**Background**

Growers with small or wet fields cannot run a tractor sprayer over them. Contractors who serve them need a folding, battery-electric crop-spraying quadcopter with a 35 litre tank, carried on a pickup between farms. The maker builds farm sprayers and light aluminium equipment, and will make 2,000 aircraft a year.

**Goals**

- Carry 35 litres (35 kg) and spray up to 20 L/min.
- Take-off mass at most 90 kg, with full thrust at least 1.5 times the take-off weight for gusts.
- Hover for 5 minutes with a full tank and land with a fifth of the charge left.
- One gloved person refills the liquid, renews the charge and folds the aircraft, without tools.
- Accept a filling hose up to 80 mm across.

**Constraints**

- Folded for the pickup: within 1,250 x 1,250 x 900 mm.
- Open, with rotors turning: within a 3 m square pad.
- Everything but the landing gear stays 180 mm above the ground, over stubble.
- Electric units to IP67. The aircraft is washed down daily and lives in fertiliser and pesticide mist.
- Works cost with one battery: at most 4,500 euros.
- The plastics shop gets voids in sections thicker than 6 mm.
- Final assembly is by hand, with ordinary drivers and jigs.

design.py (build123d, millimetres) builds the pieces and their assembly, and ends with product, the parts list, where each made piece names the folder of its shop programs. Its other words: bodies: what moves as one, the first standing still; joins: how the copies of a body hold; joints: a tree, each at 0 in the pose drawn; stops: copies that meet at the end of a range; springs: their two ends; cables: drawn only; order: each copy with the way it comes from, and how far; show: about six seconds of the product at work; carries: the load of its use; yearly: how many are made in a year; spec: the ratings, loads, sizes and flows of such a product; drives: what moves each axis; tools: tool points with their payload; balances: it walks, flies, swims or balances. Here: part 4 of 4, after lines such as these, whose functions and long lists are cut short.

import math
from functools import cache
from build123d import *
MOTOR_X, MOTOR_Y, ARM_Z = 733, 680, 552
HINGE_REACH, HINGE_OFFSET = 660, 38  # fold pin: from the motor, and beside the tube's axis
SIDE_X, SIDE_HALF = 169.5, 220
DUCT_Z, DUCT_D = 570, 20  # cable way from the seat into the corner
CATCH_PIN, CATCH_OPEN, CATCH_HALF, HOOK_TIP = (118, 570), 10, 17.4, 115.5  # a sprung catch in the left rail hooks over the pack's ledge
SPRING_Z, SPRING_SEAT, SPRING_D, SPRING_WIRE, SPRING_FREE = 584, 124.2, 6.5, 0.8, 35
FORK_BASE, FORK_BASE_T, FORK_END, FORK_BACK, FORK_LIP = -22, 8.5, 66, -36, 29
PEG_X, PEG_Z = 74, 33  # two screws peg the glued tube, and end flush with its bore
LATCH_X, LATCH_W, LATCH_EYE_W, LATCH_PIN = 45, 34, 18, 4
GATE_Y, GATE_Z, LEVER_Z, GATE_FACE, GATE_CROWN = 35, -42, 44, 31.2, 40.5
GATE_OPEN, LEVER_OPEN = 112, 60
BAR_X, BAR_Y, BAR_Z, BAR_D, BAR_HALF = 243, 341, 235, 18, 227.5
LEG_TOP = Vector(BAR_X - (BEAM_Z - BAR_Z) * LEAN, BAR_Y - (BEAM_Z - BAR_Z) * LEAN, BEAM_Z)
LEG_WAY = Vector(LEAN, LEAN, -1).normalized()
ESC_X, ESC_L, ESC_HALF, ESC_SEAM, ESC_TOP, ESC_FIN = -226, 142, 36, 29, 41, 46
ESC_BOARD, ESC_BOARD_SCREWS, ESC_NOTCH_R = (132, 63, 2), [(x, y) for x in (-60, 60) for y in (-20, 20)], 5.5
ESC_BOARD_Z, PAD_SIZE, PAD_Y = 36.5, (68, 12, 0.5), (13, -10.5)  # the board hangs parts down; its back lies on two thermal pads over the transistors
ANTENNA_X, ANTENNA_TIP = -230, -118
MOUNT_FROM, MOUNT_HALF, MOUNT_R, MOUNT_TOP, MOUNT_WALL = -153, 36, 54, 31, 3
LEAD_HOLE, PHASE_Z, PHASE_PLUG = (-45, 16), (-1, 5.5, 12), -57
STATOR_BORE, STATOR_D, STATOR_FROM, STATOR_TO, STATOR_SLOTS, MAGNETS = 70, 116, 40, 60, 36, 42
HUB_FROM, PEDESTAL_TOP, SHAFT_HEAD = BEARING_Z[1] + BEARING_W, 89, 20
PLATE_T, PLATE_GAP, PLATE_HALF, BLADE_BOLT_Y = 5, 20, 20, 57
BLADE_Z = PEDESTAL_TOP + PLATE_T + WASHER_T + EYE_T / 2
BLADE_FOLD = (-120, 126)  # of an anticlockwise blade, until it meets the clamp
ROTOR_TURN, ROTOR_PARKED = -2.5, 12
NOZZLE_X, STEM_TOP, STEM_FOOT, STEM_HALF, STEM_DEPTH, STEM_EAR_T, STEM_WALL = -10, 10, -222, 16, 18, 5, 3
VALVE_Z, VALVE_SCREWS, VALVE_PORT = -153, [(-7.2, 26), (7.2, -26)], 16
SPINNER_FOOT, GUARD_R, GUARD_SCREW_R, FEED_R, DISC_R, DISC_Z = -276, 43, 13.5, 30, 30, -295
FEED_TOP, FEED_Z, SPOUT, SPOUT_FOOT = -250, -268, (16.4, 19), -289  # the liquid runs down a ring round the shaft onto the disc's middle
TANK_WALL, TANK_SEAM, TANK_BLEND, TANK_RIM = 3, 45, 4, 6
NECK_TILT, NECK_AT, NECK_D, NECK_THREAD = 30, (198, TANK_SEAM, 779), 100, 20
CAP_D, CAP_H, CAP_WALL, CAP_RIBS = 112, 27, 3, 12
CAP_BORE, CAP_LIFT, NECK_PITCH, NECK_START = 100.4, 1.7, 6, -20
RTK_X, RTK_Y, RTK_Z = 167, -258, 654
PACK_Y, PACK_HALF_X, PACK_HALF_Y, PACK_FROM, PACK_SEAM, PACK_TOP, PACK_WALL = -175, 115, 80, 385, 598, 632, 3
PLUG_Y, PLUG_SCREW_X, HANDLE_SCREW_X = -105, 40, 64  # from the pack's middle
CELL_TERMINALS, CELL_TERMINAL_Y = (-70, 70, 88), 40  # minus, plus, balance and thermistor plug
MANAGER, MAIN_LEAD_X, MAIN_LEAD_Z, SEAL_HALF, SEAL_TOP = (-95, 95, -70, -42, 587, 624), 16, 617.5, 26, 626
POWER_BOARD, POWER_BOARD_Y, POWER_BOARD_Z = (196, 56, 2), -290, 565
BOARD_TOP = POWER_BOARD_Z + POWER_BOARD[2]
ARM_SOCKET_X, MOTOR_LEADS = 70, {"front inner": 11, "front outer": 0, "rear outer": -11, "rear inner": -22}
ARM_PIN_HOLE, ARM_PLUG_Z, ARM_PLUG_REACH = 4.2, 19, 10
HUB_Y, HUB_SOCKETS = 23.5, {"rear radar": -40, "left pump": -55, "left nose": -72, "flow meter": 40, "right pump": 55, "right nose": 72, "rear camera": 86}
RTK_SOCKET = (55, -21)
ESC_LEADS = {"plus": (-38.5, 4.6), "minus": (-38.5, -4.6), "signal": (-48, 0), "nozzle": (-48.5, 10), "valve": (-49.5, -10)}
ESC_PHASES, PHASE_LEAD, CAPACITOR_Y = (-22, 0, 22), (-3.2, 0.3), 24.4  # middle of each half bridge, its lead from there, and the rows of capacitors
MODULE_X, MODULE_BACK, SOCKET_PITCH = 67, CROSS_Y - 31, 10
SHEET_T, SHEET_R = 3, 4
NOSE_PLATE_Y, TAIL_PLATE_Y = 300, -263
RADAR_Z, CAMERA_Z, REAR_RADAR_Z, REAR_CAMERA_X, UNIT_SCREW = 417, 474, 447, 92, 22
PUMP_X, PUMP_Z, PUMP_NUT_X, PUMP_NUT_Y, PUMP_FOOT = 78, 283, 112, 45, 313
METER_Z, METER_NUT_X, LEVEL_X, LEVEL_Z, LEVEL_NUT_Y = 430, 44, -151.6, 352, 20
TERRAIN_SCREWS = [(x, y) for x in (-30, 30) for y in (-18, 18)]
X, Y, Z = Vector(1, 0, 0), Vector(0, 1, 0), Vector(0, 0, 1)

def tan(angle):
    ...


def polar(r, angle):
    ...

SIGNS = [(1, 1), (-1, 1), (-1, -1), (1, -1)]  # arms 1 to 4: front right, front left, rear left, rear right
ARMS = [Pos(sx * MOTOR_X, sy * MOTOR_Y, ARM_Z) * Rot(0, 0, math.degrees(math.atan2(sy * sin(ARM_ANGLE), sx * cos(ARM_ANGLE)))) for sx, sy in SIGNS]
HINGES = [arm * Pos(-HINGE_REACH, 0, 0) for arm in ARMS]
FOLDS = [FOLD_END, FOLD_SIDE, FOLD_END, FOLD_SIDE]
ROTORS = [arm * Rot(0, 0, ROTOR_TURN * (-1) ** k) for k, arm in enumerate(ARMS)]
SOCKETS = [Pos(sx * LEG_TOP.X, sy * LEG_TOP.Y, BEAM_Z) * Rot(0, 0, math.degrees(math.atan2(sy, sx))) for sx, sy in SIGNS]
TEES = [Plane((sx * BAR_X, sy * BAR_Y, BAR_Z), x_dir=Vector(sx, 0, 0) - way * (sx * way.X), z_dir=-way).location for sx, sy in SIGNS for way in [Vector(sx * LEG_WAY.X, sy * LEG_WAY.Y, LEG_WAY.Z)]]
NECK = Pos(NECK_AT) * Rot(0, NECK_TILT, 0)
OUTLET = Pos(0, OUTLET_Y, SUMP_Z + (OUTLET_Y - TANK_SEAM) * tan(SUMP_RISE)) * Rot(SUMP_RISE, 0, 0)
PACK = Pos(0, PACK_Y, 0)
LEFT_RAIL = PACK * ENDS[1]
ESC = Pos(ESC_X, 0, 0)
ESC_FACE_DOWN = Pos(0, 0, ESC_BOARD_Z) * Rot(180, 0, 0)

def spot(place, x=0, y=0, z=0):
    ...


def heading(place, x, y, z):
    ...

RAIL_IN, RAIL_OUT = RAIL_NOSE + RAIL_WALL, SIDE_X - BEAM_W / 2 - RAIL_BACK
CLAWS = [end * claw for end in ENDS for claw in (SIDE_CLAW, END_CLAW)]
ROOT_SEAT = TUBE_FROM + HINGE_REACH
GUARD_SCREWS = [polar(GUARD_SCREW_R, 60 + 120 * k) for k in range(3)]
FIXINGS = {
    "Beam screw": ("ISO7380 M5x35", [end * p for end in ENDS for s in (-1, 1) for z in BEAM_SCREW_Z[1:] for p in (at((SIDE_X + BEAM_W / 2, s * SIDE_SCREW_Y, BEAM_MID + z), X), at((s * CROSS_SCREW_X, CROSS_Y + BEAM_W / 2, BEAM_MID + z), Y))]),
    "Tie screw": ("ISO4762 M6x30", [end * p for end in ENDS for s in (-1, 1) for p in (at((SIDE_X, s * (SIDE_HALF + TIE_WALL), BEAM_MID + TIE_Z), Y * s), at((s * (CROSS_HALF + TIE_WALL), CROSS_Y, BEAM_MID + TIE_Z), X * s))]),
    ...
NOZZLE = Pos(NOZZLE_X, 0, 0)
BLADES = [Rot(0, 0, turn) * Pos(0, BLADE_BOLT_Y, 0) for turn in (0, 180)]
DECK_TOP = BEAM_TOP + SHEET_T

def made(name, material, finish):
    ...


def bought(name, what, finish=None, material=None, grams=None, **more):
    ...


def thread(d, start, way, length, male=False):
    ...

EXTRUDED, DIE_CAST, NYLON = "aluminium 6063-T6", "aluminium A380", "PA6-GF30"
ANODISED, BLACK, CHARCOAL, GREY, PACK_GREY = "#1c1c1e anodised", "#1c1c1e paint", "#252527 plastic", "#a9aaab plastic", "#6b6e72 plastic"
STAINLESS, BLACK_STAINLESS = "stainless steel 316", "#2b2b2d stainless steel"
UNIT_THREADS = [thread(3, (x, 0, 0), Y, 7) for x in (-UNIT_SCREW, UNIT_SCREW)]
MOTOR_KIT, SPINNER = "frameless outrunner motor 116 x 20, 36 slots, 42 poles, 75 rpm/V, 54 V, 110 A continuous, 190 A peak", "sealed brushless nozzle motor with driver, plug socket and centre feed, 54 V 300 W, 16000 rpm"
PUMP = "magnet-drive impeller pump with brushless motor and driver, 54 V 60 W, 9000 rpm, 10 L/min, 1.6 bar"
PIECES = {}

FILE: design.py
for entry in [
    *[made(name, EXTRUDED, ANODISED) for name in ("Right beam", "Left beam", "Cross beam", "Corner block A", "Corner block B", "Tank seat", "Tank guide", "Battery rail", "Battery catch", "Radar clip")],
    *[made(name, DIE_CAST, BLACK) for name in ("Leg socket", "Fork", "Arm root", "Latch gate", "Strap", "Motor mount", "Motor base")],
    *[made(name, DIE_CAST, "#8d8f93 paint") for name in ("Latch lever", "Controller lid", "Motor bell")],
    *[made(name, NYLON, CHARCOAL) for name in ("Side claw", "End claw", "Tee cap", "Tee back", "Controller saddle", "Nozzle stem", "Disc guard", "Battery handle")],
    *[made(name, NYLON, "#303034 plastic") for name in ("Blade CW", "Blade CCW", "Blade spar CW", "Blade spar CCW")],  # glass-filled nylon
    *[made(name, "ASA", GREY) for name in ("Nose cover", "Tail cover", "Pod left", "Pod right")],
    *[made(name, "aluminium 6061-T6", ANODISED) for name in ("Skid", "Crossbar", "Blade plate")],
    *[made(name, "aluminium 5052-H32", ANODISED) for name in ("Deck", "Nose hanger", "Tail hanger")],
    *[made(name, "aluminium 6061-T6", "aluminium") for name in ("Inner spacer", "Outer spacer")],
    made("Pivot sleeve", "stainless steel 304", "stainless steel"), made("Motor shaft", "stainless steel 303", "stainless steel"),
    *[made(name, "PC-ABS V0", PACK_GREY) for name in ("Battery base", "Battery lid")],
    *[made(name, "FR4", "green") for name in ("Controller board", "Power board")],
    made("Magnet yoke", "mild steel S235", "#2a2a2e paint"), made("Spray disc", "acetal (POM)", CHARCOAL), made("Battery case", EXTRUDED, "#7d8087 anodised"),
    *[made(name, "rubber EPDM", "black rubber") for name in ("Battery bumper", "Handle grip", "Pack gasket")], made("Catch spring", "stainless steel 304", "stainless steel"),
    made("Tank", "HDPE", "#b4c3d6 plastic"), made("Filler cap", "PP", "#3a3b3e plastic"),
    *[bought(name, size, BLACK_STAINLESS, STAINLESS) for name, (size, _) in FIXINGS.items()],
    *[bought(name, size, "stainless steel", STAINLESS) for name, size in (("Leg nut", "ISO10511 M4"), ("Bar nut", "ISO10511 M4"), ("Spinner nut", "ISO10511 M3"), ("Blade nut", "ISO7040 M8"), ("Claw nut", "ISO4032 M4"),
                                                                          ("Latch pin", "ISO2338 4x32"), ("Catch pin", "ISO2338 4x40"))],
    bought("Blade washer", "NYLON M10"), bought("Wave washer", "DIN137 M10", "stainless steel", "stainless spring steel 301"), bought("Blade bush", "plain bronze bush 10 x 16 x 15", "bronze", "phosphor bronze", 16),
    bought("Pivot washer", "thrust washer 12 x 18 x 1.5", "white plastic", "acetal (POM)", 0.3), bought("Cable grommet", "push-in cable bush 30 x 24", "black rubber", "rubber EPDM", 3),
    bought("Gate screw", "thrust screw M8 x 12 with polyamide pad and locking patch", BLACK_STAINLESS, "stainless steel 304", 3, threads=[thread(8, (0, 0, 2), Z, 10, True)]),
    *[bought(name, "BEARING 6002") for name in ("Bearing outer", "Bearing inner")],
    bought("Shaft washer", "large washer ISO 7093 for M6", "stainless steel", "stainless steel 304", 3),
    bought("Clamp spacer", "round spacer 9 x 5.3 x 20", BLACK, "aluminium 6061-T6", 2.2), bought("Board spacer", "round spacer 8 x 4.3 x 8", "white plastic", "PA6", 0.4),
    bought("Blade bolt", "low-head shoulder screw 10 x 30, M8, A4-70", "stainless steel", STAINLESS, 28, threads=[thread(8, (0, 0, 0.2 - 2 * PLATE_T - PLATE_GAP), -Z, 11, True)]),
    bought("Ball stud", "ball stud 6, M4", BLACK_STAINLESS, "stainless steel 304", 3, threads=[thread(4, (0, 0, 0), -Z, 6, True)]),
    bought("Lever grommet", "rubber grommet 5 x 11 for a ball stud", "black rubber", "rubber EPDM", 0.6),
    bought("Claw buffer", "push-in rubber buffer 9 x 2.3", "black rubber", "rubber EPDM", 0.3), bought("Hood buffer", "self-adhesive rubber buffer 20 x 10 x 4", "black rubber", "rubber EPDM", 0.8),
    bought("Arm tube", "carbon fibre tube 50 x 46, cut and drilled to order", "#1a1a1c plastic", "carbon fibre", 265),
    bought("Thermal pad", "insulating thermal putty pad 68 x 12 x 0.6, 6 W/mK", "grey rubber", "silicone", 1.3),  # drawn squeezed to 0.5
    bought("Potting", "two-part silicone potting compound", "black rubber", "silicone", 50),
    bought("Phase socket", "sealed keyed socket, 3 poles, 150 A", CHARCOAL, "PA6-GF30 V0", 12), bought("Phase plug", "sealed keyed angle plug, 3 poles, 150 A", CHARCOAL, "PA6-GF30 V0", 14),
    bought("Arm socket", "sealed single-pole socket for boards, 120 A, keyed for its pole", "#d9a521 plastic", "PA6-GF30 V0", 4), bought("Arm plug", "sealed single-pole angle plug, 120 A, keyed for its pole", CHARCOAL, "PA6-GF30 V0", 5),
    bought("Stator", MOTOR_KIT, "#4c5257 paint", "electrical steel M270-35A", 460), bought("Winding", MOTOR_KIT, "copper", "copper", 380), bought("Magnet ring", MOTOR_KIT, "nickel", "steel", 175),
    bought("Spinner motor", SPINNER, "#4a4b4f paint", "aluminium 6061-T6", 220, threads=[thread(3, (x, y, SPINNER_FOOT), Z, 7) for x, y in GUARD_SCREWS]),
    bought("Spinner shaft", SPINNER, "stainless steel", "stainless steel 304", 22, threads=[thread(3, (0, 0, DISC_Z + 3), Z, 9)]),
    bought("Valve", "solenoid valve 54 V 5 W with check valve, for 8 mm hose", CHARCOAL, "PP", 60),
    bought("Rod antenna", "rod antenna 2.4 GHz", CHARCOAL, "ABS", 12),
    bought("Positioning antenna", "helical RTK antenna with receiver, 12 V 1 W, M12 stud", CHARCOAL, "ASA", 30, threads=[thread(12, (0, 0, 0), -Z, 10, True)]),
    bought("Antenna nut", "plastic panel nut M12", CHARCOAL, "PA6", 1, threads=[thread(12, (0, 0, 0), Z, 4)]),
    bought("Front radar", "phased-array radar 77 GHz, 40 m, 12 V 6 W", "#3c3c3f plastic", "PC", 230, threads=UNIT_THREADS), bought("Rear radar", "obstacle radar 77 GHz, 12 V 2 W", CHARCOAL, "PC", 140, threads=UNIT_THREADS),
    *[bought(name, "sealed pilot camera with two lamps, 12 V 8 W" + kind, CHARCOAL, "PC", grams, threads=UNIT_THREADS) for name, kind, grams in (("Front camera", ", finned", 110), ("Rear camera", "", 70))],
    bought("Terrain radar", "five-beam terrain radar, 12 V 3 W", "#3c3c3f plastic", "PC", 150, threads=[thread(4, (x, y, 0), -Z, 8) for x, y in TERRAIN_SCREWS]),
    bought("Flight controller", "sealed flight controller with inertial sensors, CAN hub and short-proof sensor outputs, 12 V 5 W", "aluminium", "aluminium 6061-T6", 220),
    bought("Radio", "radio and video link module, 12 V 5 W", CHARCOAL, "aluminium 6061-T6", 60), bought("Power module", "sealed twin step-down converter 54 V to 12 V: two inputs, either carries 5 A; short-proof outputs", CHARCOAL, "aluminium 6061-T6", 80),
    bought("Damper", "self-adhesive silicone damper 12 x 8", "blue rubber", "silicone", 1),
    *[bought(name, PUMP, "#3c3d40 plastic", "PP", 330) for name in ("Right pump", "Left pump")], bought("Impeller", PUMP, "white plastic", "PP", 90),
    bought("Well nut", "sealed blind well nut M4", "black rubber", "rubber EPDM", 2, threads=[thread(4, (0, 0, 1), -Z, 11)]),
    bought("Tank nut", "sealed blind well nut M6", "black rubber", "rubber EPDM", 4, threads=[thread(6, (0, 0, 1), -Z, 14)]), bought("Tank spacer", "round spacer 16 x 6.4 x 8", CHARCOAL, "PA6", 1.5),
    bought("Tank outlet", "tank outlet with strainer, filter bowl and tee for 12 mm hose", "#55565a plastic", "HDPE", 45),
    bought("Flow meter", "two-channel electromagnetic flow meter, 12 V 1 W, 20 L/min", CHARCOAL, "PP", 160), bought("Level sensor", "capacitive level sensor, 12 V", "#8794a3 plastic", "ABS", 15),
    bought("Cap gasket", "flat gasket 101 x 86 x 2", "black rubber", "rubber EPDM", 5), bought("Breather", "push-in breather valve 10", "black rubber", "rubber EPDM", 1),
    bought("Cell stack", "14 lithium pouch cells 3.8 V 30 Ah in series, with foam pads and thermistors", "aluminium", "lithium cells", 8900),
    bought("Cell sleeve", "heat-shrink sleeve 0.4", "blue plastic", "PVC", 70),
    # In flight it only reports a weak or hot cell, so that the flight controller lands; it switches off on the ground alone, and its fuse clears a short.
    bought("Battery manager", "potted battery protection module 14S, 300 A, 600 A for seconds, with CAN, fuse, balancer, precharge and electronic switch", "#2c4a36 plastic", "FR4", 340),
    bought("Charge gauge", "membrane panel with charge lamps and power button", "#18181a plastic", "PET", 4),
    bought("Battery plug", "keyed blade plug 300 A with two signal pins", CHARCOAL, "PBT-GF30 V0", 70), bought("Battery socket", "keyed blade socket 300 A for boards, drained, with two signal pins", "#d9a521 plastic", "PBT-GF30 V0", 90),
    bought("Plug bush", "rubber mounting grommet 7 x 6 with steel sleeve", "black rubber", "rubber EPDM", 0.5), bought("Lead seal", "slide-in cable entry seal 52 x 28, for leads of 12, 12 and 4", "black rubber", "rubber EPDM", 9),
]:
    PIECES.update(entry)


def of(k, *names):
    """The copies on arm k (0 to 3); a name may come with its count on each arm."""
    out = []
    for name in names:
        name, count = (name, len(FIXINGS[name][1]) // 4 if name in FIXINGS else 1) if isinstance(name, str) else name
        out += [f"{name}-{k * count + n + 1}" for n in range(count)]
    return out


def every(name, count=None):
    return [f"{name}-{n + 1}" for n in range(count or len(FIXINGS[name][1]))]


def blade(k, n, piece="Blade"):
    return f"{piece} {'CW' if k % 2 else 'CCW'}-{k // 2 * 2 + n + 1}"


def put(names, way, travel=60):
    return [{"put": [names] if isinstance(names, str) else list(names), "from": list(way), "travel": travel}]


def first(name):
    return [{"put": [name]}]


def group(name, steps, way, travel):
    return [{"group": name, "steps": steps}, *put("@" + name, way, travel)]


def screw_in(name, k=None, only=None):
    """One step for each direction from which screws of this name go in."""
    size, places = FIXINGS[name]
    ways = {}
    for copy in only or (every(name) if k is None else of(k, name)):
        ways.setdefault(tuple(round(v, 6) for v in heading(places[int(copy.rpartition("-")[2]) - 1], 0, 0, 1)), []).append(copy)
    return [step for way, names in ways.items() for step in put(names, way, float(size.rpartition("x")[2]) + 2)]


ARM_NAMES = ["front right", "front left", "rear left", "rear right"]
BODIES, JOINTS, JOINS, STOPS, DRIVES, ARM_STEPS = {"frame": []}, [], [], [], [], []


def hinge(name, on, members, place, axis, **more):
    BODIES[name] = members
    JOINTS.append({"name": name, "type": "hinge", "on": on, "moves": name, "at": list(place), "axis": list(axis), **more})


def unlatched(k):
    return {f"{ARM_NAMES[k]} lever": LEVER_OPEN, f"{ARM_NAMES[k]} gate": GATE_OPEN}


def parked(k):
    return ROTOR_PARKED * (-1) ** k - ROTOR_TURN


def blades_in(k):
    return {f"{ARM_NAMES[k]} rotor": parked(k), f"{ARM_NAMES[k]} blade 1": 90, f"{ARM_NAMES[k]} blade 2": -90}


for k, (name, arm, root) in enumerate(zip(ARM_NAMES, ARMS, HINGES)):
    one = lambda piece: f"{piece}-{k + 1}"
    out, side, following = heading(arm, 1, 0, 0), heading(arm, 0, 1, 0), (k + 1) % 4
    pins, straps, outer, inner, plates = of(k, ("Latch pin", 2)), of(k, ("Strap", 4)), of(k, ("Bearing outer", 2)), of(k, ("Bearing inner", 2)), of(k, ("Blade plate", 2))
    washers, waves, spacers, bushes = of(k, ("Blade washer", 4)), of(k, ("Wave washer", 2)), of(k, ("Clamp spacer", 4)), of(k, ("Blade bush", 2))
    spars = [blade(k, n, "Blade spar") for n in range(2)]
    antenna, claw = of(k, "Rod antenna") if k < 2 else [], f"{'Side' if k % 2 else 'End'} claw-{k // 2 + 1}"
    hinge(f"{name} gate", "frame", of(k, "Latch gate", "Gate screw"), spot(root, LATCH_X, GATE_Y, GATE_Z), -out, range=[0, GATE_OPEN], after={f"{name} lever": LEVER_OPEN}, holds_by=[one("Latch lever"), one("Fork")])
    hinge(f"{name} lever", f"{name} gate", [*of(k, "Latch lever", "Lever grommet"), pins[1]], spot(root, LATCH_X, GATE_Y, LEVER_Z), -out, range=[0, LEVER_OPEN], holds_by=of(k, "Lever grommet", "Ball stud"))
    hinge(f"{name} arm", "frame", [*of(k, "Arm root", "Peg screw", "Arm tube", "Controller saddle", "Controller lid", "Controller board", ("Thermal pad", 2), "Potting", "Phase socket", "Phase plug", "Controller screw", "Board screw", "Motor mount", "Mount screw",
                                       "Pod left", "Pod right", "Pod screw", "Motor base", "Motor screw", "Stator", "Winding", "Outer spacer", "Nozzle stem", "Stem screw", "Valve", "Valve screw", "Spinner motor", "Spinner screw", ("Spinner nut", 2),
                                       "Disc guard", "Guard screw"), *straps, *outer, *antenna], spot(root, 0, HINGE_OFFSET), Z, range=[0, FOLDS[k]], holds_by=of(k, "Gate screw", "Arm root"),
          # all four arms are swung half way before the first goes into its claw
          after={**unlatched(k), **blades_in(k), **unlatched(following), f"{ARM_NAMES[following]} arm": 60})
    hinge(f"{name} rotor", f"{name} arm", [*of(k, "Motor shaft", "Inner spacer", "Shaft washer", "Shaft screw", "Motor bell", "Magnet yoke", "Magnet ring", "Clamp screw", ("Blade bolt", 2), ("Blade nut", 2)), *inner, *plates, *spacers, *washers, *waves],
          spot(arm, 0, 0, HUB_FROM), Z * (-1) ** k)
    for n in range(2):
        hinge(f"{name} blade {n + 1}", f"{name} rotor", [blade(k, n), spars[n], bushes[n]], spot(ROTORS[k] * BLADES[n], 0, 0, BLADE_Z), Z, range=sorted(angle * (-1) ** k for angle in BLADE_FOLD), holds_by=[washers[2 * n + 1], blade(k, n)])
    hinge(f"{name} disc", f"{name} arm", of(k, "Spinner shaft", "Spray disc", "Disc screw"), spot(arm * NOZZLE, 0, 0, SPINNER_FOOT), Z)
    STOPS += [{"joint": f"{name} arm", "at": 0, "between": of(k, "Arm root", "Fork")}, {"joint": f"{name} arm", "at": FOLDS[k], "between": [one("Arm tube"), claw]}]
    JOINS += [[buffer, claw, "snap"] for buffer in of(k - 1 if k % 2 else k + 1, ("Claw buffer", 2))]  # the tube squeezes past them, and they keep it folded
    # 75 rpm/V is 0.127 N m/A: 14 N m at 110 A in the windings, 24 N m at 190 A for seconds. A loaded hover takes 12 N m at 2070 rpm, full thrust 20 N m.
    DRIVES += [{"joint": f"{name} rotor", "by": of(k, "Stator", "Magnet ring"), "rated": 14, "peak": 24, "speed": 2700 * 6},
               {"joint": f"{name} disc", "by": of(k, "Spinner motor", "Spinner shaft"), "rated": 0.12, "peak": 0.18, "speed": 16000 * 6}]
    JOINS += [[one("Arm tube"), one("Arm root"), "glue"], [pins[0], one("Fork"), "press"], [pins[1], one("Latch lever"), "press"], [one("Cable grommet"), one("Fork"), "press"], [one("Lever grommet"), one("Latch lever"), "snap"],
              *[[pad_, one("Controller lid"), "glue"] for pad_ in of(k, ("Thermal pad", 2))], [one("Stator"), one("Motor base"), "glue"], [one("Magnet ring"), one("Magnet yoke"), "glue"], [one("Magnet yoke"), one("Motor bell"), "glue"],
              [one("Motor shaft"), one("Motor bell"), "press"], *[[ring_, one("Motor base"), "press"] for ring_ in outer], *[[strap, one("Arm tube"), "clamp"] for strap in straps], *[[rod_, one("Arm tube"), "glue"] for rod_ in antenna],
              *[[*pair, "overmould"] for n in range(2) for pair in ((spars[n], bushes[n]), (blade(k, n), bushes[n]), (blade(k, n), spars[n]))], [one("Potting"), one("Controller lid"), "glue"], [one("Phase socket"), one("Motor mount"), "glue"], [one("Phase plug"), one("Phase socket"), "press"]]
    controller = [*first(one("Controller lid")), *put(of(k, ("Thermal pad", 2)), -Z), *put(one("Controller board"), -Z), *screw_in("Board screw", k), {"put": [one("Potting")], "in_place": "poured"}]
    bell = [*first(one("Motor bell")), *put(one("Motor shaft"), Z, 70), *put(one("Magnet yoke"), -Z), *put(one("Magnet ring"), -Z)]
    motor = [*first(one("Motor base")), *put([outer[1], inner[1]], -Z), *put(of(k, "Outer spacer", "Inner spacer"), -Z), *put([outer[0], inner[0]], -Z), *put(of(k, "Stator", "Winding"), Z),
             *group(f"{name} bell", bell, Z, 60), *put(one("Shaft washer"), -Z), *screw_in("Shaft screw", k), *put(one("Motor mount"), -Z), *screw_in("Motor screw", k), *put(one("Phase socket"), -Z)]
    stem = [*first(one("Nozzle stem")), *put(one("Valve"), out), *screw_in("Valve screw", k)]
    nozzle = [*group(f"{name} stem", stem, -Z, 60), *screw_in("Stem screw", k), *put(of(k, "Spinner motor", "Spinner shaft"), -Z), *screw_in("Spinner screw", k), *[{"put": [nut], "path": [[0, 0, 8], list(side * 30 * s)]} for nut, s in zip(of(k, ("Spinner nut", 2)), (-1, 1))],
              *put(one("Disc guard"), -Z), *screw_in("Guard screw", k), *put(one("Spray disc"), -Z), *screw_in("Disc screw", k)]
    propeller = [*first(plates[0]), *put([*spacers, *washers[::2]], Z), *[step for n in range(2) for step in group(f"{name} blade {n + 1} with bush", [*first(bushes[n]), *put(spars[n], Z), *put(blade(k, n), Z)], Z, 60)],
                 *put(washers[1::2], Z), *put(waves, Z), *put(plates[1], Z), *put(of(k, ("Blade bolt", 2)), Z), *put(of(k, ("Blade nut", 2)), -Z)]
    boom = [*first(one("Arm tube")), *put(one("Arm root"), -out, 80), *screw_in("Peg screw", k), *put(one("Controller saddle"), Z), *group(f"{name} controller", controller, Z, 40), *put(straps[:2], -Z),
            *screw_in("Controller screw", k), *group(f"{name} motor", motor, Z, 60), *put(straps[2:], -Z), *screw_in("Mount screw", k), *put(one("Phase plug"), -Z), *nozzle,
            *put(one("Pod left"), side, 80), *put(one("Pod right"), -side, 80), *screw_in("Pod screw", k), *(put(antenna, -Z) if antenna else [])]
    ARM_STEPS += [*put(one("Fork"), out), *screw_in("Fork screw", k), *put(one("Cable grommet"), out, 100), *put(one("Ball stud"), Z), *group(f"{name} boom", boom, out, 100), *put(of(k, ("Pivot washer", 2)), side, 30), *put(one("Pivot sleeve"), Z, 75), *screw_in("Pivot screw", k),
                  *group(f"{name} latch gate", [*first(one("Latch gate")), *put(one("Gate screw"), side, 14)], side, 30), *put(pins[0], out, 40),
                  *group(f"{name} latch lever", [*first(one("Latch lever")), *put(one("Lever grommet"), Z)], Z, 30), *put(pins[1], out, 40), *group(f"{name} propeller", propeller, Z, 30), *screw_in("Clamp screw", k)]

for n, name in enumerate(("right pump", "left pump")):
    hinge(name, "frame", [f"Impeller-{n + 1}"], ((-1) ** n * PUMP_X, TANK_SEAM, PUMP_Z), Y)
    DRIVES.append({"joint": name, "by": [f"{name.capitalize()}-1", f"Impeller-{n + 1}"], "rated": 0.055, "peak": 0.08, "speed": 9000 * 6})
BODIES["battery"] = [*[f"{name}-1" for name in ("Battery case", "Battery base", "Battery lid", "Battery handle", "Cell stack", "Cell sleeve", "Battery manager", "Charge gauge", "Battery plug", "Handle grip", "Lead seal")],
                     *every("Pack gasket", 2), *every("Plug bush", 2), *every("Battery bumper", 8), *every("Hood buffer", 2), *every("Pack screw"), *every("Handle screw"), *every("Plug screw")]
hinge("battery catch", "frame", ["Battery catch-1"], spot(LEFT_RAIL, CATCH_PIN[0], 0, CATCH_PIN[1]), -Y, range=[0, CATCH_OPEN])
STOPS += [{"joint": "battery catch", "at": angle, "between": ["Battery catch-1", stop]} for angle, stop in ((0, "Battery rail-2"), (CATCH_OPEN, "Catch screw-1"))]
SPRINGS = [{"copy": "Catch spring-1", "from": ["frame", list(spot(LEFT_RAIL, RAIL_OUT, 0, SPRING_Z))], "to": ["battery catch", list(spot(LEFT_RAIL, SPRING_SEAT, 0, SPRING_Z))]}]
JOINTS.append({"name": "battery", "type": "slide", "on": "frame", "moves": "battery", "at": [0, PACK_Y, PACK_SEAM], "axis": [0, 0, 1], "range": [0, 280], "comes_out": True,
               "after": {"battery catch": CATCH_OPEN}, "holds_by": "hand"})  # lifted by hand; seated, it is locked by the catch
STOPS.append({"joint": "battery", "at": 0, "between": ["Battery lid-1", "Battery rail-1"]})
BODIES["filler cap"] = ["Filler cap-1", "Breather-1", "Cap gasket-1"]
NECK_WAY = heading(NECK, 0, 0, 1)
JOINTS.append({"name": "filler cap", "type": "screw", "on": "frame", "moves": "filler cap", "at": list(NECK_AT), "axis": list(NECK_WAY), "pitch": NECK_PITCH, "range": [0, 900], "comes_out": True,
               "holds_by": ["Cap gasket-1", "Tank-1"]})
# Every screw in a metal thread is set with thread locker, which is not listed as a join
# The tank stays on the aircraft and is filled through its neck: it rests on its seats, guides place it, and four screws hold it down. Only the battery is swapped between flights.
JOINS += [["Cap gasket-1", "Filler cap-1", "press"], ["Tank-1", "Tank seat-1", "rests"], ["Tank-1", "Tank seat-2", "rests"], ["Tank outlet-1", "Tank-1", "weld"], ["Breather-1", "Filler cap-1", "snap"],
          *[[nut, "Tank-1", "snap"] for nut in (*every("Well nut", 8), *every("Tank nut", 4))], *[[half, "Crossbar-1", "clamp"] for half in ("Radar clip-1", "Terrain radar-1")], *[[socket, "Power board-1", "solder"] for socket in ("Battery socket-1", *every("Arm socket", 8))],
          *[[plug, socket, "press"] for plug, socket in zip(every("Arm plug", 8), every("Arm socket", 8))], ["Radio-1", "Deck-1", "glue"], ["Power module-1", "Deck-1", "glue"],
          *[[f"Tee {half}-{k + 1}", tube, "clamp"] for half in ("cap", "back") for k, (sx, sy) in enumerate(SIGNS) for tube in (f"Skid-{1 + (sx < 0)}", f"Crossbar-{1 + (sy < 0)}")],
          *[[f"Leg socket-{k + 1}", f"Skid-{1 + (sx < 0)}", "clamp"] for k, (sx, sy) in enumerate(SIGNS)],
          *[[damper, other, "glue"] for damper in every("Damper", 4) for other in ("Deck-1", "Flight controller-1")], ["Cell stack-1", "Battery base-1", "glue"], ["Cell sleeve-1", "Cell stack-1", "press"], ["Battery manager-1", "Cell stack-1", "glue"], ["Charge gauge-1", "Battery lid-1", "glue"],
          ["Catch pin-1", "Battery rail-2", "press"], ["Handle grip-1", "Battery handle-1", "glue"], *[[bush, "Battery plug-1", "snap"] for bush in every("Plug bush", 2)],
          *[[bumper, "Battery lid-1" if n > 3 else "Battery base-1", "glue"] for n, bumper in enumerate(every("Battery bumper", 8))], *[[buffer, "Battery lid-1", "glue"] for buffer in every("Hood buffer", 2)]]


def sensors(end, facing, way, screws):
    return group(f"{facing} sensors", [*first(f"{end} hanger-1"), *put([f"{facing} radar-1", f"{facing} camera-1"], way), *screw_in("Sensor screw", only=screws)], -Z, 60)


GEAR = [*first("Skid-1"), *[step for k in (0, 3) for step in put(f"Tee back-{k + 1}", heading(TEES[k], 0, -1, 0))], *put(every("Crossbar", 2), -X), *put("Skid-2", -X),
        *[step for k in (1, 2) for step in put(f"Tee back-{k + 1}", heading(TEES[k], 0, -1, 0))], *[step for k in range(4) for step in put(f"Tee cap-{k + 1}", heading(TEES[k], 0, 1, 0))], *screw_in("Tee screw"),
        *screw_in("Bar bolt"), *[step for k in range(4) for step in put(f"Bar nut-{k + 1}", heading(TEES[k], 0, -1, 0), 10)],
        *[step for k in range(4) for step in (*put(f"Leg socket-{k + 1}", heading(TEES[k], 0, 0, 1)), *screw_in("Leg bolt", k), *put(f"Leg nut-{k + 1}", heading(SOCKETS[k], 0, -1, 0), 10))],
        *put("Radar clip-1", Z), *put("Terrain radar-1", -Z), *screw_in("Clip screw")]
TANK_SET = [*first("Tank-1"), *put("Tank outlet-1", heading(OUTLET, 0, 0, -1)), *put(every("Well nut", 4), -Z), *put(every("Well nut", 6)[4:], -Y), *put(["Right pump-1", "Impeller-1"], -Z), *put(["Left pump-1", "Impeller-2"], -Z), *screw_in("Pump screw"), *put("Flow meter-1", -Y),
            *screw_in("Meter screw"), *put([*every("Well nut", 8)[6:], *every("Tank nut", 4)[2:]], -X), *put(every("Tank nut", 2), X),
            {"group": "cap", "steps": [*first("Filler cap-1"), *put("Cap gasket-1", -NECK_WAY), *put("Breather-1", NECK_WAY)]},
            {"put": ["@cap"], "from": list(NECK_WAY), "travel": 30, "lead": NECK_PITCH, "at": list(NECK_AT)}]
PACK_LID = [*first("Battery lid-1"), *group("handle", [*first("Battery handle-1"), *put("Handle grip-1", -Z)], Z, 60), *put("Charge gauge-1", Z), *screw_in("Handle screw"), *put("Lead seal-1", -Z),
            *group("plug", [*first("Battery plug-1"), *put(every("Plug bush", 2), Z)], -Z, 60), *screw_in("Plug screw")]
CATCH_SET = [*first("Battery rail-2"), *put("Battery catch-1", Z), *put("Catch pin-1", Y, 45), *put("Catch spring-1", Z), *screw_in("Catch screw")]
PACK_SET = [*first("Battery base-1"), *put("Cell stack-1", Z), *put("Cell sleeve-1", Z, 210), *put("Battery manager-1", Z), *put("Pack gasket-1", Z, 250), *put("Battery case-1", Z, 250), *put("Pack gasket-2", Z),
            *group("pack lid", PACK_LID, Z, 60), *screw_in("Pack screw"),
            *put(every("Battery bumper", 4), -Z), *put(every("Battery bumper", 8)[4:], Z), *put(every("Hood buffer", 2), -Y)]
ORDER = [*first("Cross beam-1"), *put(["Corner block A-1", "Corner block B-1"], -Y), *put("Right beam-1", X), *put("Left beam-1", -X), *put(["Corner block A-2", "Corner block B-2"], -Y), *put("Cross beam-2", -Y), *screw_in("Beam screw"), *screw_in("Tie screw"),
         *put(every("Tank seat", 2), Z), *screw_in("Seat screw"), *put("Side claw-1", -X), *put("Side claw-2", X), *put("End claw-1", Y), *put("End claw-2", -Y),
         *[step for n, claw in enumerate(CLAWS) for step in put(of(n, ("Claw nut", 2)), heading(claw, 0, 1, 0), 18)], *screw_in("Claw screw"),
         *put(every("Claw buffer", 8)[::2], -Z, 12), *put(every("Claw buffer", 8)[1::2], Z, 12), *put(["Battery rail-1", *every("Tank guide", 4)], Z, 110), *group("left rail", CATCH_SET, Z, 110), *screw_in("Rail screw"),
         *group("landing gear", GEAR, -Z, 60), *screw_in("Socket screw"), *ARM_STEPS,
         *put(["Deck-1", *every("Board spacer", 4)], Z), *screw_in("Deck screw"), *put([*every("Damper", 4), "Radio-1", "Power module-1"], Z), *put("Flight controller-1", Z),
         *group("power board", [*first("Power board-1"), *put(["Battery socket-1", *every("Arm socket", 8)], Z)], Z, 40), *screw_in("Power board screw"), *screw_in("Ear screw"), *put(every("Arm plug", 8), Z),
         *sensors("Nose", "Front", Y, every("Sensor screw")[:4]), *sensors("Tail", "Rear", -Y, every("Sensor screw")[4:]), *screw_in("Hanger screw"),
         *group("tank set", TANK_SET, Z, 380), *put(every("Tank spacer", 4), -Z), *screw_in("Tank screw"), *put("Level sensor-1", -X), *screw_in("Level screw"),
         {"put": ["Nose cover-1"], "path": [[0, 75, 0], [0, 0, 260]]}, *screw_in("Nose screw"),
         *group("tail", [*first("Tail cover-1"), *put(every("Positioning antenna", 2), Z), *put(every("Antenna nut", 2), -Z)], Z, 260), *screw_in("Cover screw"),
         *group("pack", PACK_SET, Z, 420)]  # the pack's ledge swings the catch aside by its ramp, and it clicks back


def all_arms(part, value):
    return {f"{name} {part}": value for name in ARM_NAMES}


SHOW = [{"move": {**{f"{name} rotor": 1080 + parked(k) for k, name in enumerate(ARM_NAMES)}, **all_arms("disc", 2160), "right pump": 1440, "left pump": 1440}, "seconds": 2.6, "steady": True},
        {"move": {**all_arms("blade 1", 90), **all_arms("blade 2", -90), **all_arms("lever", LEVER_OPEN)}, "seconds": 1}, {"move": all_arms("gate", GATE_OPEN), "seconds": 0.6},
        {"move": {f"{name} arm": fold for name, fold in zip(ARM_NAMES, FOLDS)}, "seconds": 2}]


RED, DARK, HOSE = "#a01c18 rubber", "black rubber", "#d9d9d2 plastic"


def cable(d, finish, *legs):
    """A lead or hose along corner points, each leg on one body; it bends with 3.4 to 7 diameters."""
    points = [(body, Vector(p)) for body, corners_ in legs for p in corners_]
    spans = [b - a for (_, a), (_, b) in zip(points, points[1:])]
    ways = [span.normalized() for span in spans]
    runs = [0, *(3.4 * d * tan(a.get_angle(b) / 2) for a, b in zip(ways, ways[1:])), 0]
    room = [0.97 * span.length / max(a + b, 0.01) for span, a, b in zip(spans, runs, runs[1:])]
    through = [(*points[0], ways[0])]
    for k, (body, p) in enumerate(points[1:-1], 1):
        run = runs[k] * min(2, room[k - 1], room[k])
        through += [(body, p - ways[k - 1] * run, ways[k - 1]), (body, p + ways[k] * run, ways[k])] if run > 0.5 else [(body, p, ways[k])]
    return {"d": d, "finish": finish, "through": [[body, list(p), list(way)] for body, p, way in [*through, (*points[-1], ways[-1])]]}


def wire(d, *points, finish=DARK, body="frame"):
    return cable(d, finish, (body, points))


def hub(name, z):
    """From a socket under the power board down between battery and cross beam."""
    return [(HUB_SOCKETS[name], POWER_BOARD_Y + HUB_Y, POWER_BOARD_Z), (HUB_SOCKETS[name], POWER_BOARD_Y + HUB_Y, z)]


def nose_socket(x, z, y):
    return [(x, MODULE_BACK, z), (x, y, z)]


PILOT_Z, MODULE_Z, ARCH_Z = DECK_TOP + 19, DECK_TOP + 10, (592, 599.5)
METER_Y, SUMP_TEE = -81, spot(OUTLET, 0, 0, -41)
# Where each line lies across the corner's bore, and across the tube in the arm root
LANES = {"inner": ((3.5, 7), (8, 6)), "outer": ((-3.5, 7), (-8, 6)), "hose": ((0, -7), (9, -10)), "signal": ((-7.5, -0.5), (-10, -5)), "coax": ((7.5, -0.5), (15.5, -1))}

# The slack that folding takes up lies in two loose turns inside the tube; each line starts them at its own bearing
# The hose is set to that coil and the leads are tied to it, so it draws them back as the arm unfolds; a braided sleeve over the bundle in the hinge is left off
SLACK_FROM, SLACK_STEP, SLACK_R, SLACK_BEARING = -528, 17, 17, {"hose": -62, "coax": 0, "inner": 52, "outer": 135, "signal": 215}


def pole(k, lead):
    return "plus" if (lead == "outer") == (k % 2 == 0) else "minus"


def arm_cables(k):
    (sx, sy), body = SIGNS[k], f"{ARM_NAMES[k]} arm"
    hand, side = sx * sy, "right" if sx > 0 else "left"
    frame = lambda *points: [Vector(sx * x, y, z) for x, y, z in points]
    arm = lambda *points: [spot(ARMS[k], *p) for p in points]
    lane = lambda name, x, z=None, which=0: spot(HINGES[k], x, hand * LANES[name][which][0], LANES[name][which][1] if z is None else z)
    pad_ = lambda x, y, z: [spot(ARMS[k] * ESC * ESC_FACE_DOWN, x, y, depth) for depth in (ESC_BOARD_Z - z, ESC_BOARD[2])]

    def through_hinge(name, d, finish, before, after):
        root = [lane(name, ROOT_SEAT + 8), lane(name, PEG_X - 12, which=1), lane(name, PEG_X + 20, which=1)]
        slack = arm(*[(SLACK_FROM + SLACK_STEP * n, hand * y, z) for n in range(13) for y, z in [polar(SLACK_R, SLACK_BEARING[name] + 60 * n)]])
        return cable(d, finish, ("frame", [*before, lane(name, FORK_BASE)]), (body, [*root, *slack, *after]))

    out = []
    for lead, shift in (("inner", -3.6), ("outer", 3.6)):
        x, y = ARM_SOCKET_X + ARM_PLUG_REACH, POWER_BOARD_Y + MOTOR_LEADS[f"{'front' if sy > 0 else 'rear'} {lead}"]
        z = ARCH_Z[sy < 0]
        way = frame((x, y, BOARD_TOP + ARM_PLUG_Z), (x + 10, y, BOARD_TOP + ARM_PLUG_Z))
        if sy > 0:
            duct = SIDE_X + shift
            way += frame((128 + shift, -265 - shift, z), (137 + shift, -226 - shift, z), (duct, -201 - shift, z + 1), (duct, -150, DUCT_Z - 3), (duct, SIDE_HALF - 30, DUCT_Z - 3), (duct - 2, SIDE_HALF + 8, DUCT_Z - 3))
            way += [lane(lead, -48.5 + shift / 4), lane(lead, -35)]
        else:
            way += [*frame((x + 31, y + 13, z), (136, -258.5 + 1.4 * shift, z)), lane(lead, -50, z - ARM_Z), lane(lead, -48)]
        out.append(through_hinge(lead, 6, RED if pole(k, lead) == "plus" else DARK, way, pad_(*ESC_LEADS[pole(k, lead)], 1)))

    riser = [lane("hose", -103, -64), lane("hose", -103)]
    way = frame((14, METER_Y, 468), (14, METER_Y, 508), (163, METER_Y, 499), (163, 160, 499)) if sy > 0 else frame((28, METER_Y, 468), (28, METER_Y, 497), (100, METER_Y, 491), (135, METER_Y, 488))
    valve = NOZZLE_X + STEM_DEPTH + VALVE_PORT
    out.append(through_hinge("hose", 8, HOSE, [*way, *riser], arm((ESC_X - 60, hand * 9, -11), (-70, hand * 9, -10), (-36, hand * 23, -14), (12, hand * 23, -14), (52, 0, -14), (52, 0, -62), (valve, 0, -94), (valve, 0, VALVE_Z + 32))))
    out.append(wire(8, *arm((valve, 0, VALVE_Z - 32), (valve, 0, -205), (NOZZLE_X + FEED_R, 0, -235), (NOZZLE_X + FEED_R, 0, FEED_TOP - 1)), finish=HOSE, body=body))

    if sy > 0:
        way = [*nose_socket(sx * 3 * SOCKET_PITCH, PILOT_Z, 222), *frame((95, 203, 566)), lane("signal", -112)]
    else:
        way = [*nose_socket(sx * 2 * SOCKET_PITCH, PILOT_Z, 222), *frame((2 * SOCKET_PITCH, 196, 516), (105, 195, 509), (164, 150, 509), (164, -196, 509)), lane("signal", -95, -57), lane("signal", -95)]
    out.append(through_hinge("signal", 4, DARK, way, [*arm((ESC_X - 82, -hand * 6, -4)), *pad_(*ESC_LEADS["signal"], 10)]))
    if sy > 0:
        way = nose_socket(MODULE_X + 10, MODULE_Z, 228) if sx > 0 else [*nose_socket(MODULE_X, MODULE_Z, 228), Vector(50, 207, 556), Vector(-85, 207, 556)]
        out.append(through_hinge("coax", 2.5, DARK, [*way, lane("coax", -100)], arm((ANTENNA_X - 40, hand * 15.5, -1), (ANTENNA_X - 14, hand * 6, -4), (ANTENNA_X, 0, -9), (ANTENNA_X, 0, -22))))

    for n, (x, z) in enumerate(zip(ESC_PHASES, PHASE_Z)):
        u, v = polar(3.5, 120 * n + 180)
        out.append(wire(6, *reversed(pad_(x + PHASE_LEAD[0], PHASE_LEAD[1], z)), *arm((PHASE_PLUG, 0, z)), body=body))
        out.append(wire(6, *arm(*[(LEAD_HOLE[0] - 0.8 + u, v, level) for level in (MOUNT_TOP - 0.5, STATOR_FROM - 3.4)]), body=body))
    out.append(wire(4, *reversed(pad_(*ESC_LEADS["nozzle"], 8)), *arm((-70, -10, 0), (NOZZLE_X - 10, -9, 0), (NOZZLE_X - 10, -3, -160), (NOZZLE_X - 10, 0, -195), (NOZZLE_X - 10, 0, STEM_FOOT)), body=body))
    out.append(wire(3, *reversed(pad_(*ESC_LEADS["valve"], 8)), *arm((-70, 10, 0), (NOZZLE_X - 14, 9, 0), (NOZZLE_X - 14, 6, VALVE_Z + 12), (NOZZLE_X - 2, 6, VALVE_Z + 12), (NOZZLE_X + STEM_DEPTH, 6, VALVE_Z + 12)), body=body))
    return out


def side_cables(s):
    side = "right" if s > 0 else "left"
    mirror_ = lambda *points: [(s * x, y, z) for x, y, z in points]
    inlet, outlet = Vector(PUMP_X + 48, TANK_SEAM + 20, PUMP_Z), Vector(PUMP_X + 32, TANK_SEAM - 20, PUMP_Z - 10)
    (x, y), feed = RTK_SOCKET, -MODULE_X - 10 * (s < 0)
    return [wire(12, *mirror_(SUMP_TEE + X * 30, SUMP_TEE + X * 60, SUMP_TEE + Vector(170, 22, 6), (178, inlet.Y, inlet.Z), inlet), finish=HOSE),
            wire(12, *mirror_(outlet, (outlet.X, -96, outlet.Z), (22, -90, outlet.Z + 16), (22, METER_Y, 365), (22, METER_Y, METER_Z - 38))),
            wire(4, *hub(f"{side} pump", 486), *mirror_((131, -260, 479), (131, -75, 479), (PUMP_X, -74, 479), (PUMP_X, -74, PUMP_Z), (PUMP_X, TANK_SEAM - 84, PUMP_Z))),
            wire(3, *mirror_((x, POWER_BOARD_Y + y, BOARD_TOP), (x, POWER_BOARD_Y + y, 598), (116, -302, 601), (140, -260, 607), (RTK_X, RTK_Y, 622), (RTK_X, RTK_Y, RTK_Z - 10))),
            wire(5, *hub(f"{side} nose", 502), *mirror_((122, -260, 502), (172, -200, 508.5), (172, 155, 508.5), (106, 204, 508.5)), (feed, 204, 508.5), *reversed(nose_socket(feed, MODULE_Z, 230))),
            wire(12, *[spot(PACK, s * MAIN_LEAD_X, y, MAIN_LEAD_Z) for y in (MANAGER[2], PLUG_Y + 11)], finish=RED if s > 0 else DARK, body="battery")]


def behind_the_leg(along, away):
    return LEG_TOP + LEG_WAY * along - Y * away

# Rails
#   53.2 V, 254 A in a loaded hover while spraying (276 A on a low pack), 300 A continuous, 510 A for seconds: the cells, in 35 mm2 leads,
#     through the battery manager's fuse and electronic switch, the plug and its socket to the power board.
#     The power button on the pack cuts this rail; in flight the radio's disarm command stops all drives.
#     If the radio link drops on the ground, the flight controller stops the rotors by itself.
#   53.2 V, 4 x 56 A in a hover (120 A for seconds): power board to each speed controller, a pair of 8 AWG leads with a plug each.
#   53.2 V, 2 A for each pump, behind a fuse of its own on the power board.
#   53.2 V, 2 x 2 A, each behind a fuse of its own: the left and the right nose lead to the power module's two inputs. Either one keeps the aircraft flying.
#   53.2 V, fused on each controller board: 10 A for the nozzle motor, 0.5 A for the valve.
#   12 V, 3 A: power module to the flight controller, which feeds radio and front sensors from short-proof outputs.
#   12 V, 2 A, short-proof: power module, back through the left nose lead, to the sensors' sockets on the power board.
#     Sensors on 12 V have four-pin sockets there; the pumps and the nose leads, on 53.2 V, have six-pin sockets with one pin-out.
#   12 V and 3.3 V, 0.3 A: made on each controller board for its gate drivers and its processor.
# Drives and sensors
#   Rotor motors: the bridge on the controller board, three 8 AWG phase leads and a plug under the motor; no encoder, the angle is read from the phases.
#   Controller boards: a signal lead each from the flight controller, with a CAN pair of its own, ended on the board, and a pulse line as a fallback.
#   The CAN of pumps, battery and rear sensors goes from the flight controller to the power module, and on through the right nose lead to the power board.
#   Cells: two main leads and a balance and thermistor lead to the battery manager; leads from there to the charge gauge and its button, and to the plug's two signal pins.
#   Nozzle motors: their own drivers, a lead with supply and pulse line from the controller board. Valves: a transistor there, a lead each.
#   Pumps: their own drivers, a lead with supply and CAN from the power board.
#   Flow meter, rear radar, rear camera, both positioning antennas: a lead with 12 V and CAN from the power board. Level sensor: from the flow meter.
#   Front radar, front camera, terrain radar, radio: a lead each from the flight controller. Rod antennas: coaxial leads from the radio.
# A controller's leads are soldered to its board on the bench and potted with it. Their far ends have sealed, keyed plugs, which go in at the power board, under the motor,
#   and at nozzle motor, valve and flight controller before the pods and covers go on; so an arm, a motor or a controller is changed without soldering.
# Leads and hoses are drawn in with the piece that they pass through and have no steps in the order; the small plugs, hose clips and ties are left off
CABLES = [
    *[line for k in range(4) for line in arm_cables(k)], *side_cables(1), *side_cables(-1),
    *[wire(3, *nose_socket(s * 4 * SOCKET_PITCH, PILOT_Z, 238), *reversed(nose_socket(s * (MODULE_X - 10), MODULE_Z, 238))) for s in (1, -1)],
    wire(4, *hub("rear radar", REAR_RADAR_Z + 29)), wire(4, *hub("rear camera", 540), (HUB_SOCKETS["rear camera"], -270, 510), (HUB_SOCKETS["rear camera"], -270, REAR_RADAR_Z + 15)),
    wire(3, *hub("flow meter", 482), (122, -260, 470), (122, -83, 470), (62, -83, 470), (62, METER_Y, METER_Z + 16), (36, METER_Y, METER_Z + 16)),
    wire(3, (-36, METER_Y, METER_Z + 16), (-60, METER_Y, METER_Z + 16), (-120, METER_Y, 464), (LEVEL_X - 3, -44, 484), (LEVEL_X - 3, TANK_SEAM, 484), (LEVEL_X - 3, TANK_SEAM, LEVEL_Z + 28)),
    wire(4, *nose_socket(SOCKET_PITCH, PILOT_Z, 236), (SOCKET_PITCH, 240, 500), (39, 275, 470), (39, 280, RADAR_Z), (39, NOSE_PLATE_Y + SHEET_T, RADAR_Z)),
    wire(4, *nose_socket(-SOCKET_PITCH, PILOT_Z, 236), (-SOCKET_PITCH, 240, 505), (-56, 275, 490), (-56, 312, CAMERA_Z), (-35, 312, CAMERA_Z)),
    wire(4, *nose_socket(0, PILOT_Z, 230), (0, 230, 504), (118, 232, 504), behind_the_leg(50, 32), behind_the_leg(95, 17), behind_the_leg(225, 17), behind_the_leg(290, 27), (180, BAR_Y - 12, BAR_Z), (85, BAR_Y - 12, BAR_Z), (60, BAR_Y - 12, BAR_Z - 17), (43, BAR_Y - 12, BAR_Z - 17)),
    *[wire(d, *[spot(PACK, x, y, PACK_FROM + 209) for y in (CELL_TERMINAL_Y, MANAGER[3])], finish=finish, body="battery") for x, d, finish in zip(CELL_TERMINALS, (12, 12, 5), (DARK, RED, DARK))],
    wire(4, *[spot(PACK, 0, y, MAIN_LEAD_Z) for y in (MANAGER[2], PLUG_Y + 11)], body="battery"),
    wire(2, spot(PACK, 0, -58, MANAGER[5]), spot(PACK, 0, -58, PACK_TOP - 1), body="battery"),
    wire(2, *[spot(NECK, *p) for p in ((CAP_D / 2 + 6, 0, -22), (CAP_D / 2 + 6, 0, -4), (CAP_D / 2 + 26, 0, -4), (CAP_D / 2 + 26, 0, -46), (NECK_D / 2 + 4, 0, -46))]),  # the cap's tether: it is undone from the eye to turn the cap
]
FLOWS = [{"of": "water", "bar": 1.6, "in": [PUMP_X + 47, TANK_SEAM + 20, PUMP_Z], "out": [PUMP_X + 32, TANK_SEAM - 19, PUMP_Z - 10], "bore": 5},  # through a pump
         {"of": "water", "bar": 1.6, "bore": 3.5, **{end: list(spot(ARMS[0] * NOZZLE, STEM_DEPTH + VALVE_PORT, 0, VALVE_Z + z)) for end, z in (("in", 31), ("out", -31))}},  # through a valve
         {"of": "water", "bar": 1.6, "bore": 3.5, "in": list(spot(ARMS[0] * NOZZLE, FEED_R, 0, FEED_TOP - 2)), "out": list(spot(ARMS[0] * NOZZLE, -6.1, 0, SPINNER_FOOT - 4))}]  # into a nozzle's spout

product = {
    "name": "Folding crop-spraying quadcopter, 35 litre",
    "yearly": 2000,
    "pieces": PIECES, "bodies": BODIES, "joins": JOINS, "joints": JOINTS, "stops": STOPS, "springs": SPRINGS, "drives": DRIVES, "cables": CABLES, "order": ORDER, "show": SHOW,
    "tools": [{"on": "Tank-1", "at": [0, TANK_SEAM, 540], "payload_kg": 35}],
    "carries": [{"on": ["Tank-1"], "newtons": 345}],
    "balances": True,
    "spec": {"grams": 40000,
             "volts": 53.2, "flows": FLOWS,
             "ip": 67,  # of the electric units, since the covers drain: controllers are potted, the pack has gaskets, the power board is coated, and all plugs but the pack's drained one are sealed
             "loads": [{"on": f"Blade plate-{2 * k + 2}", "newtons": 340, "way": [0, 0, 1]} for k in range(4)]},
}
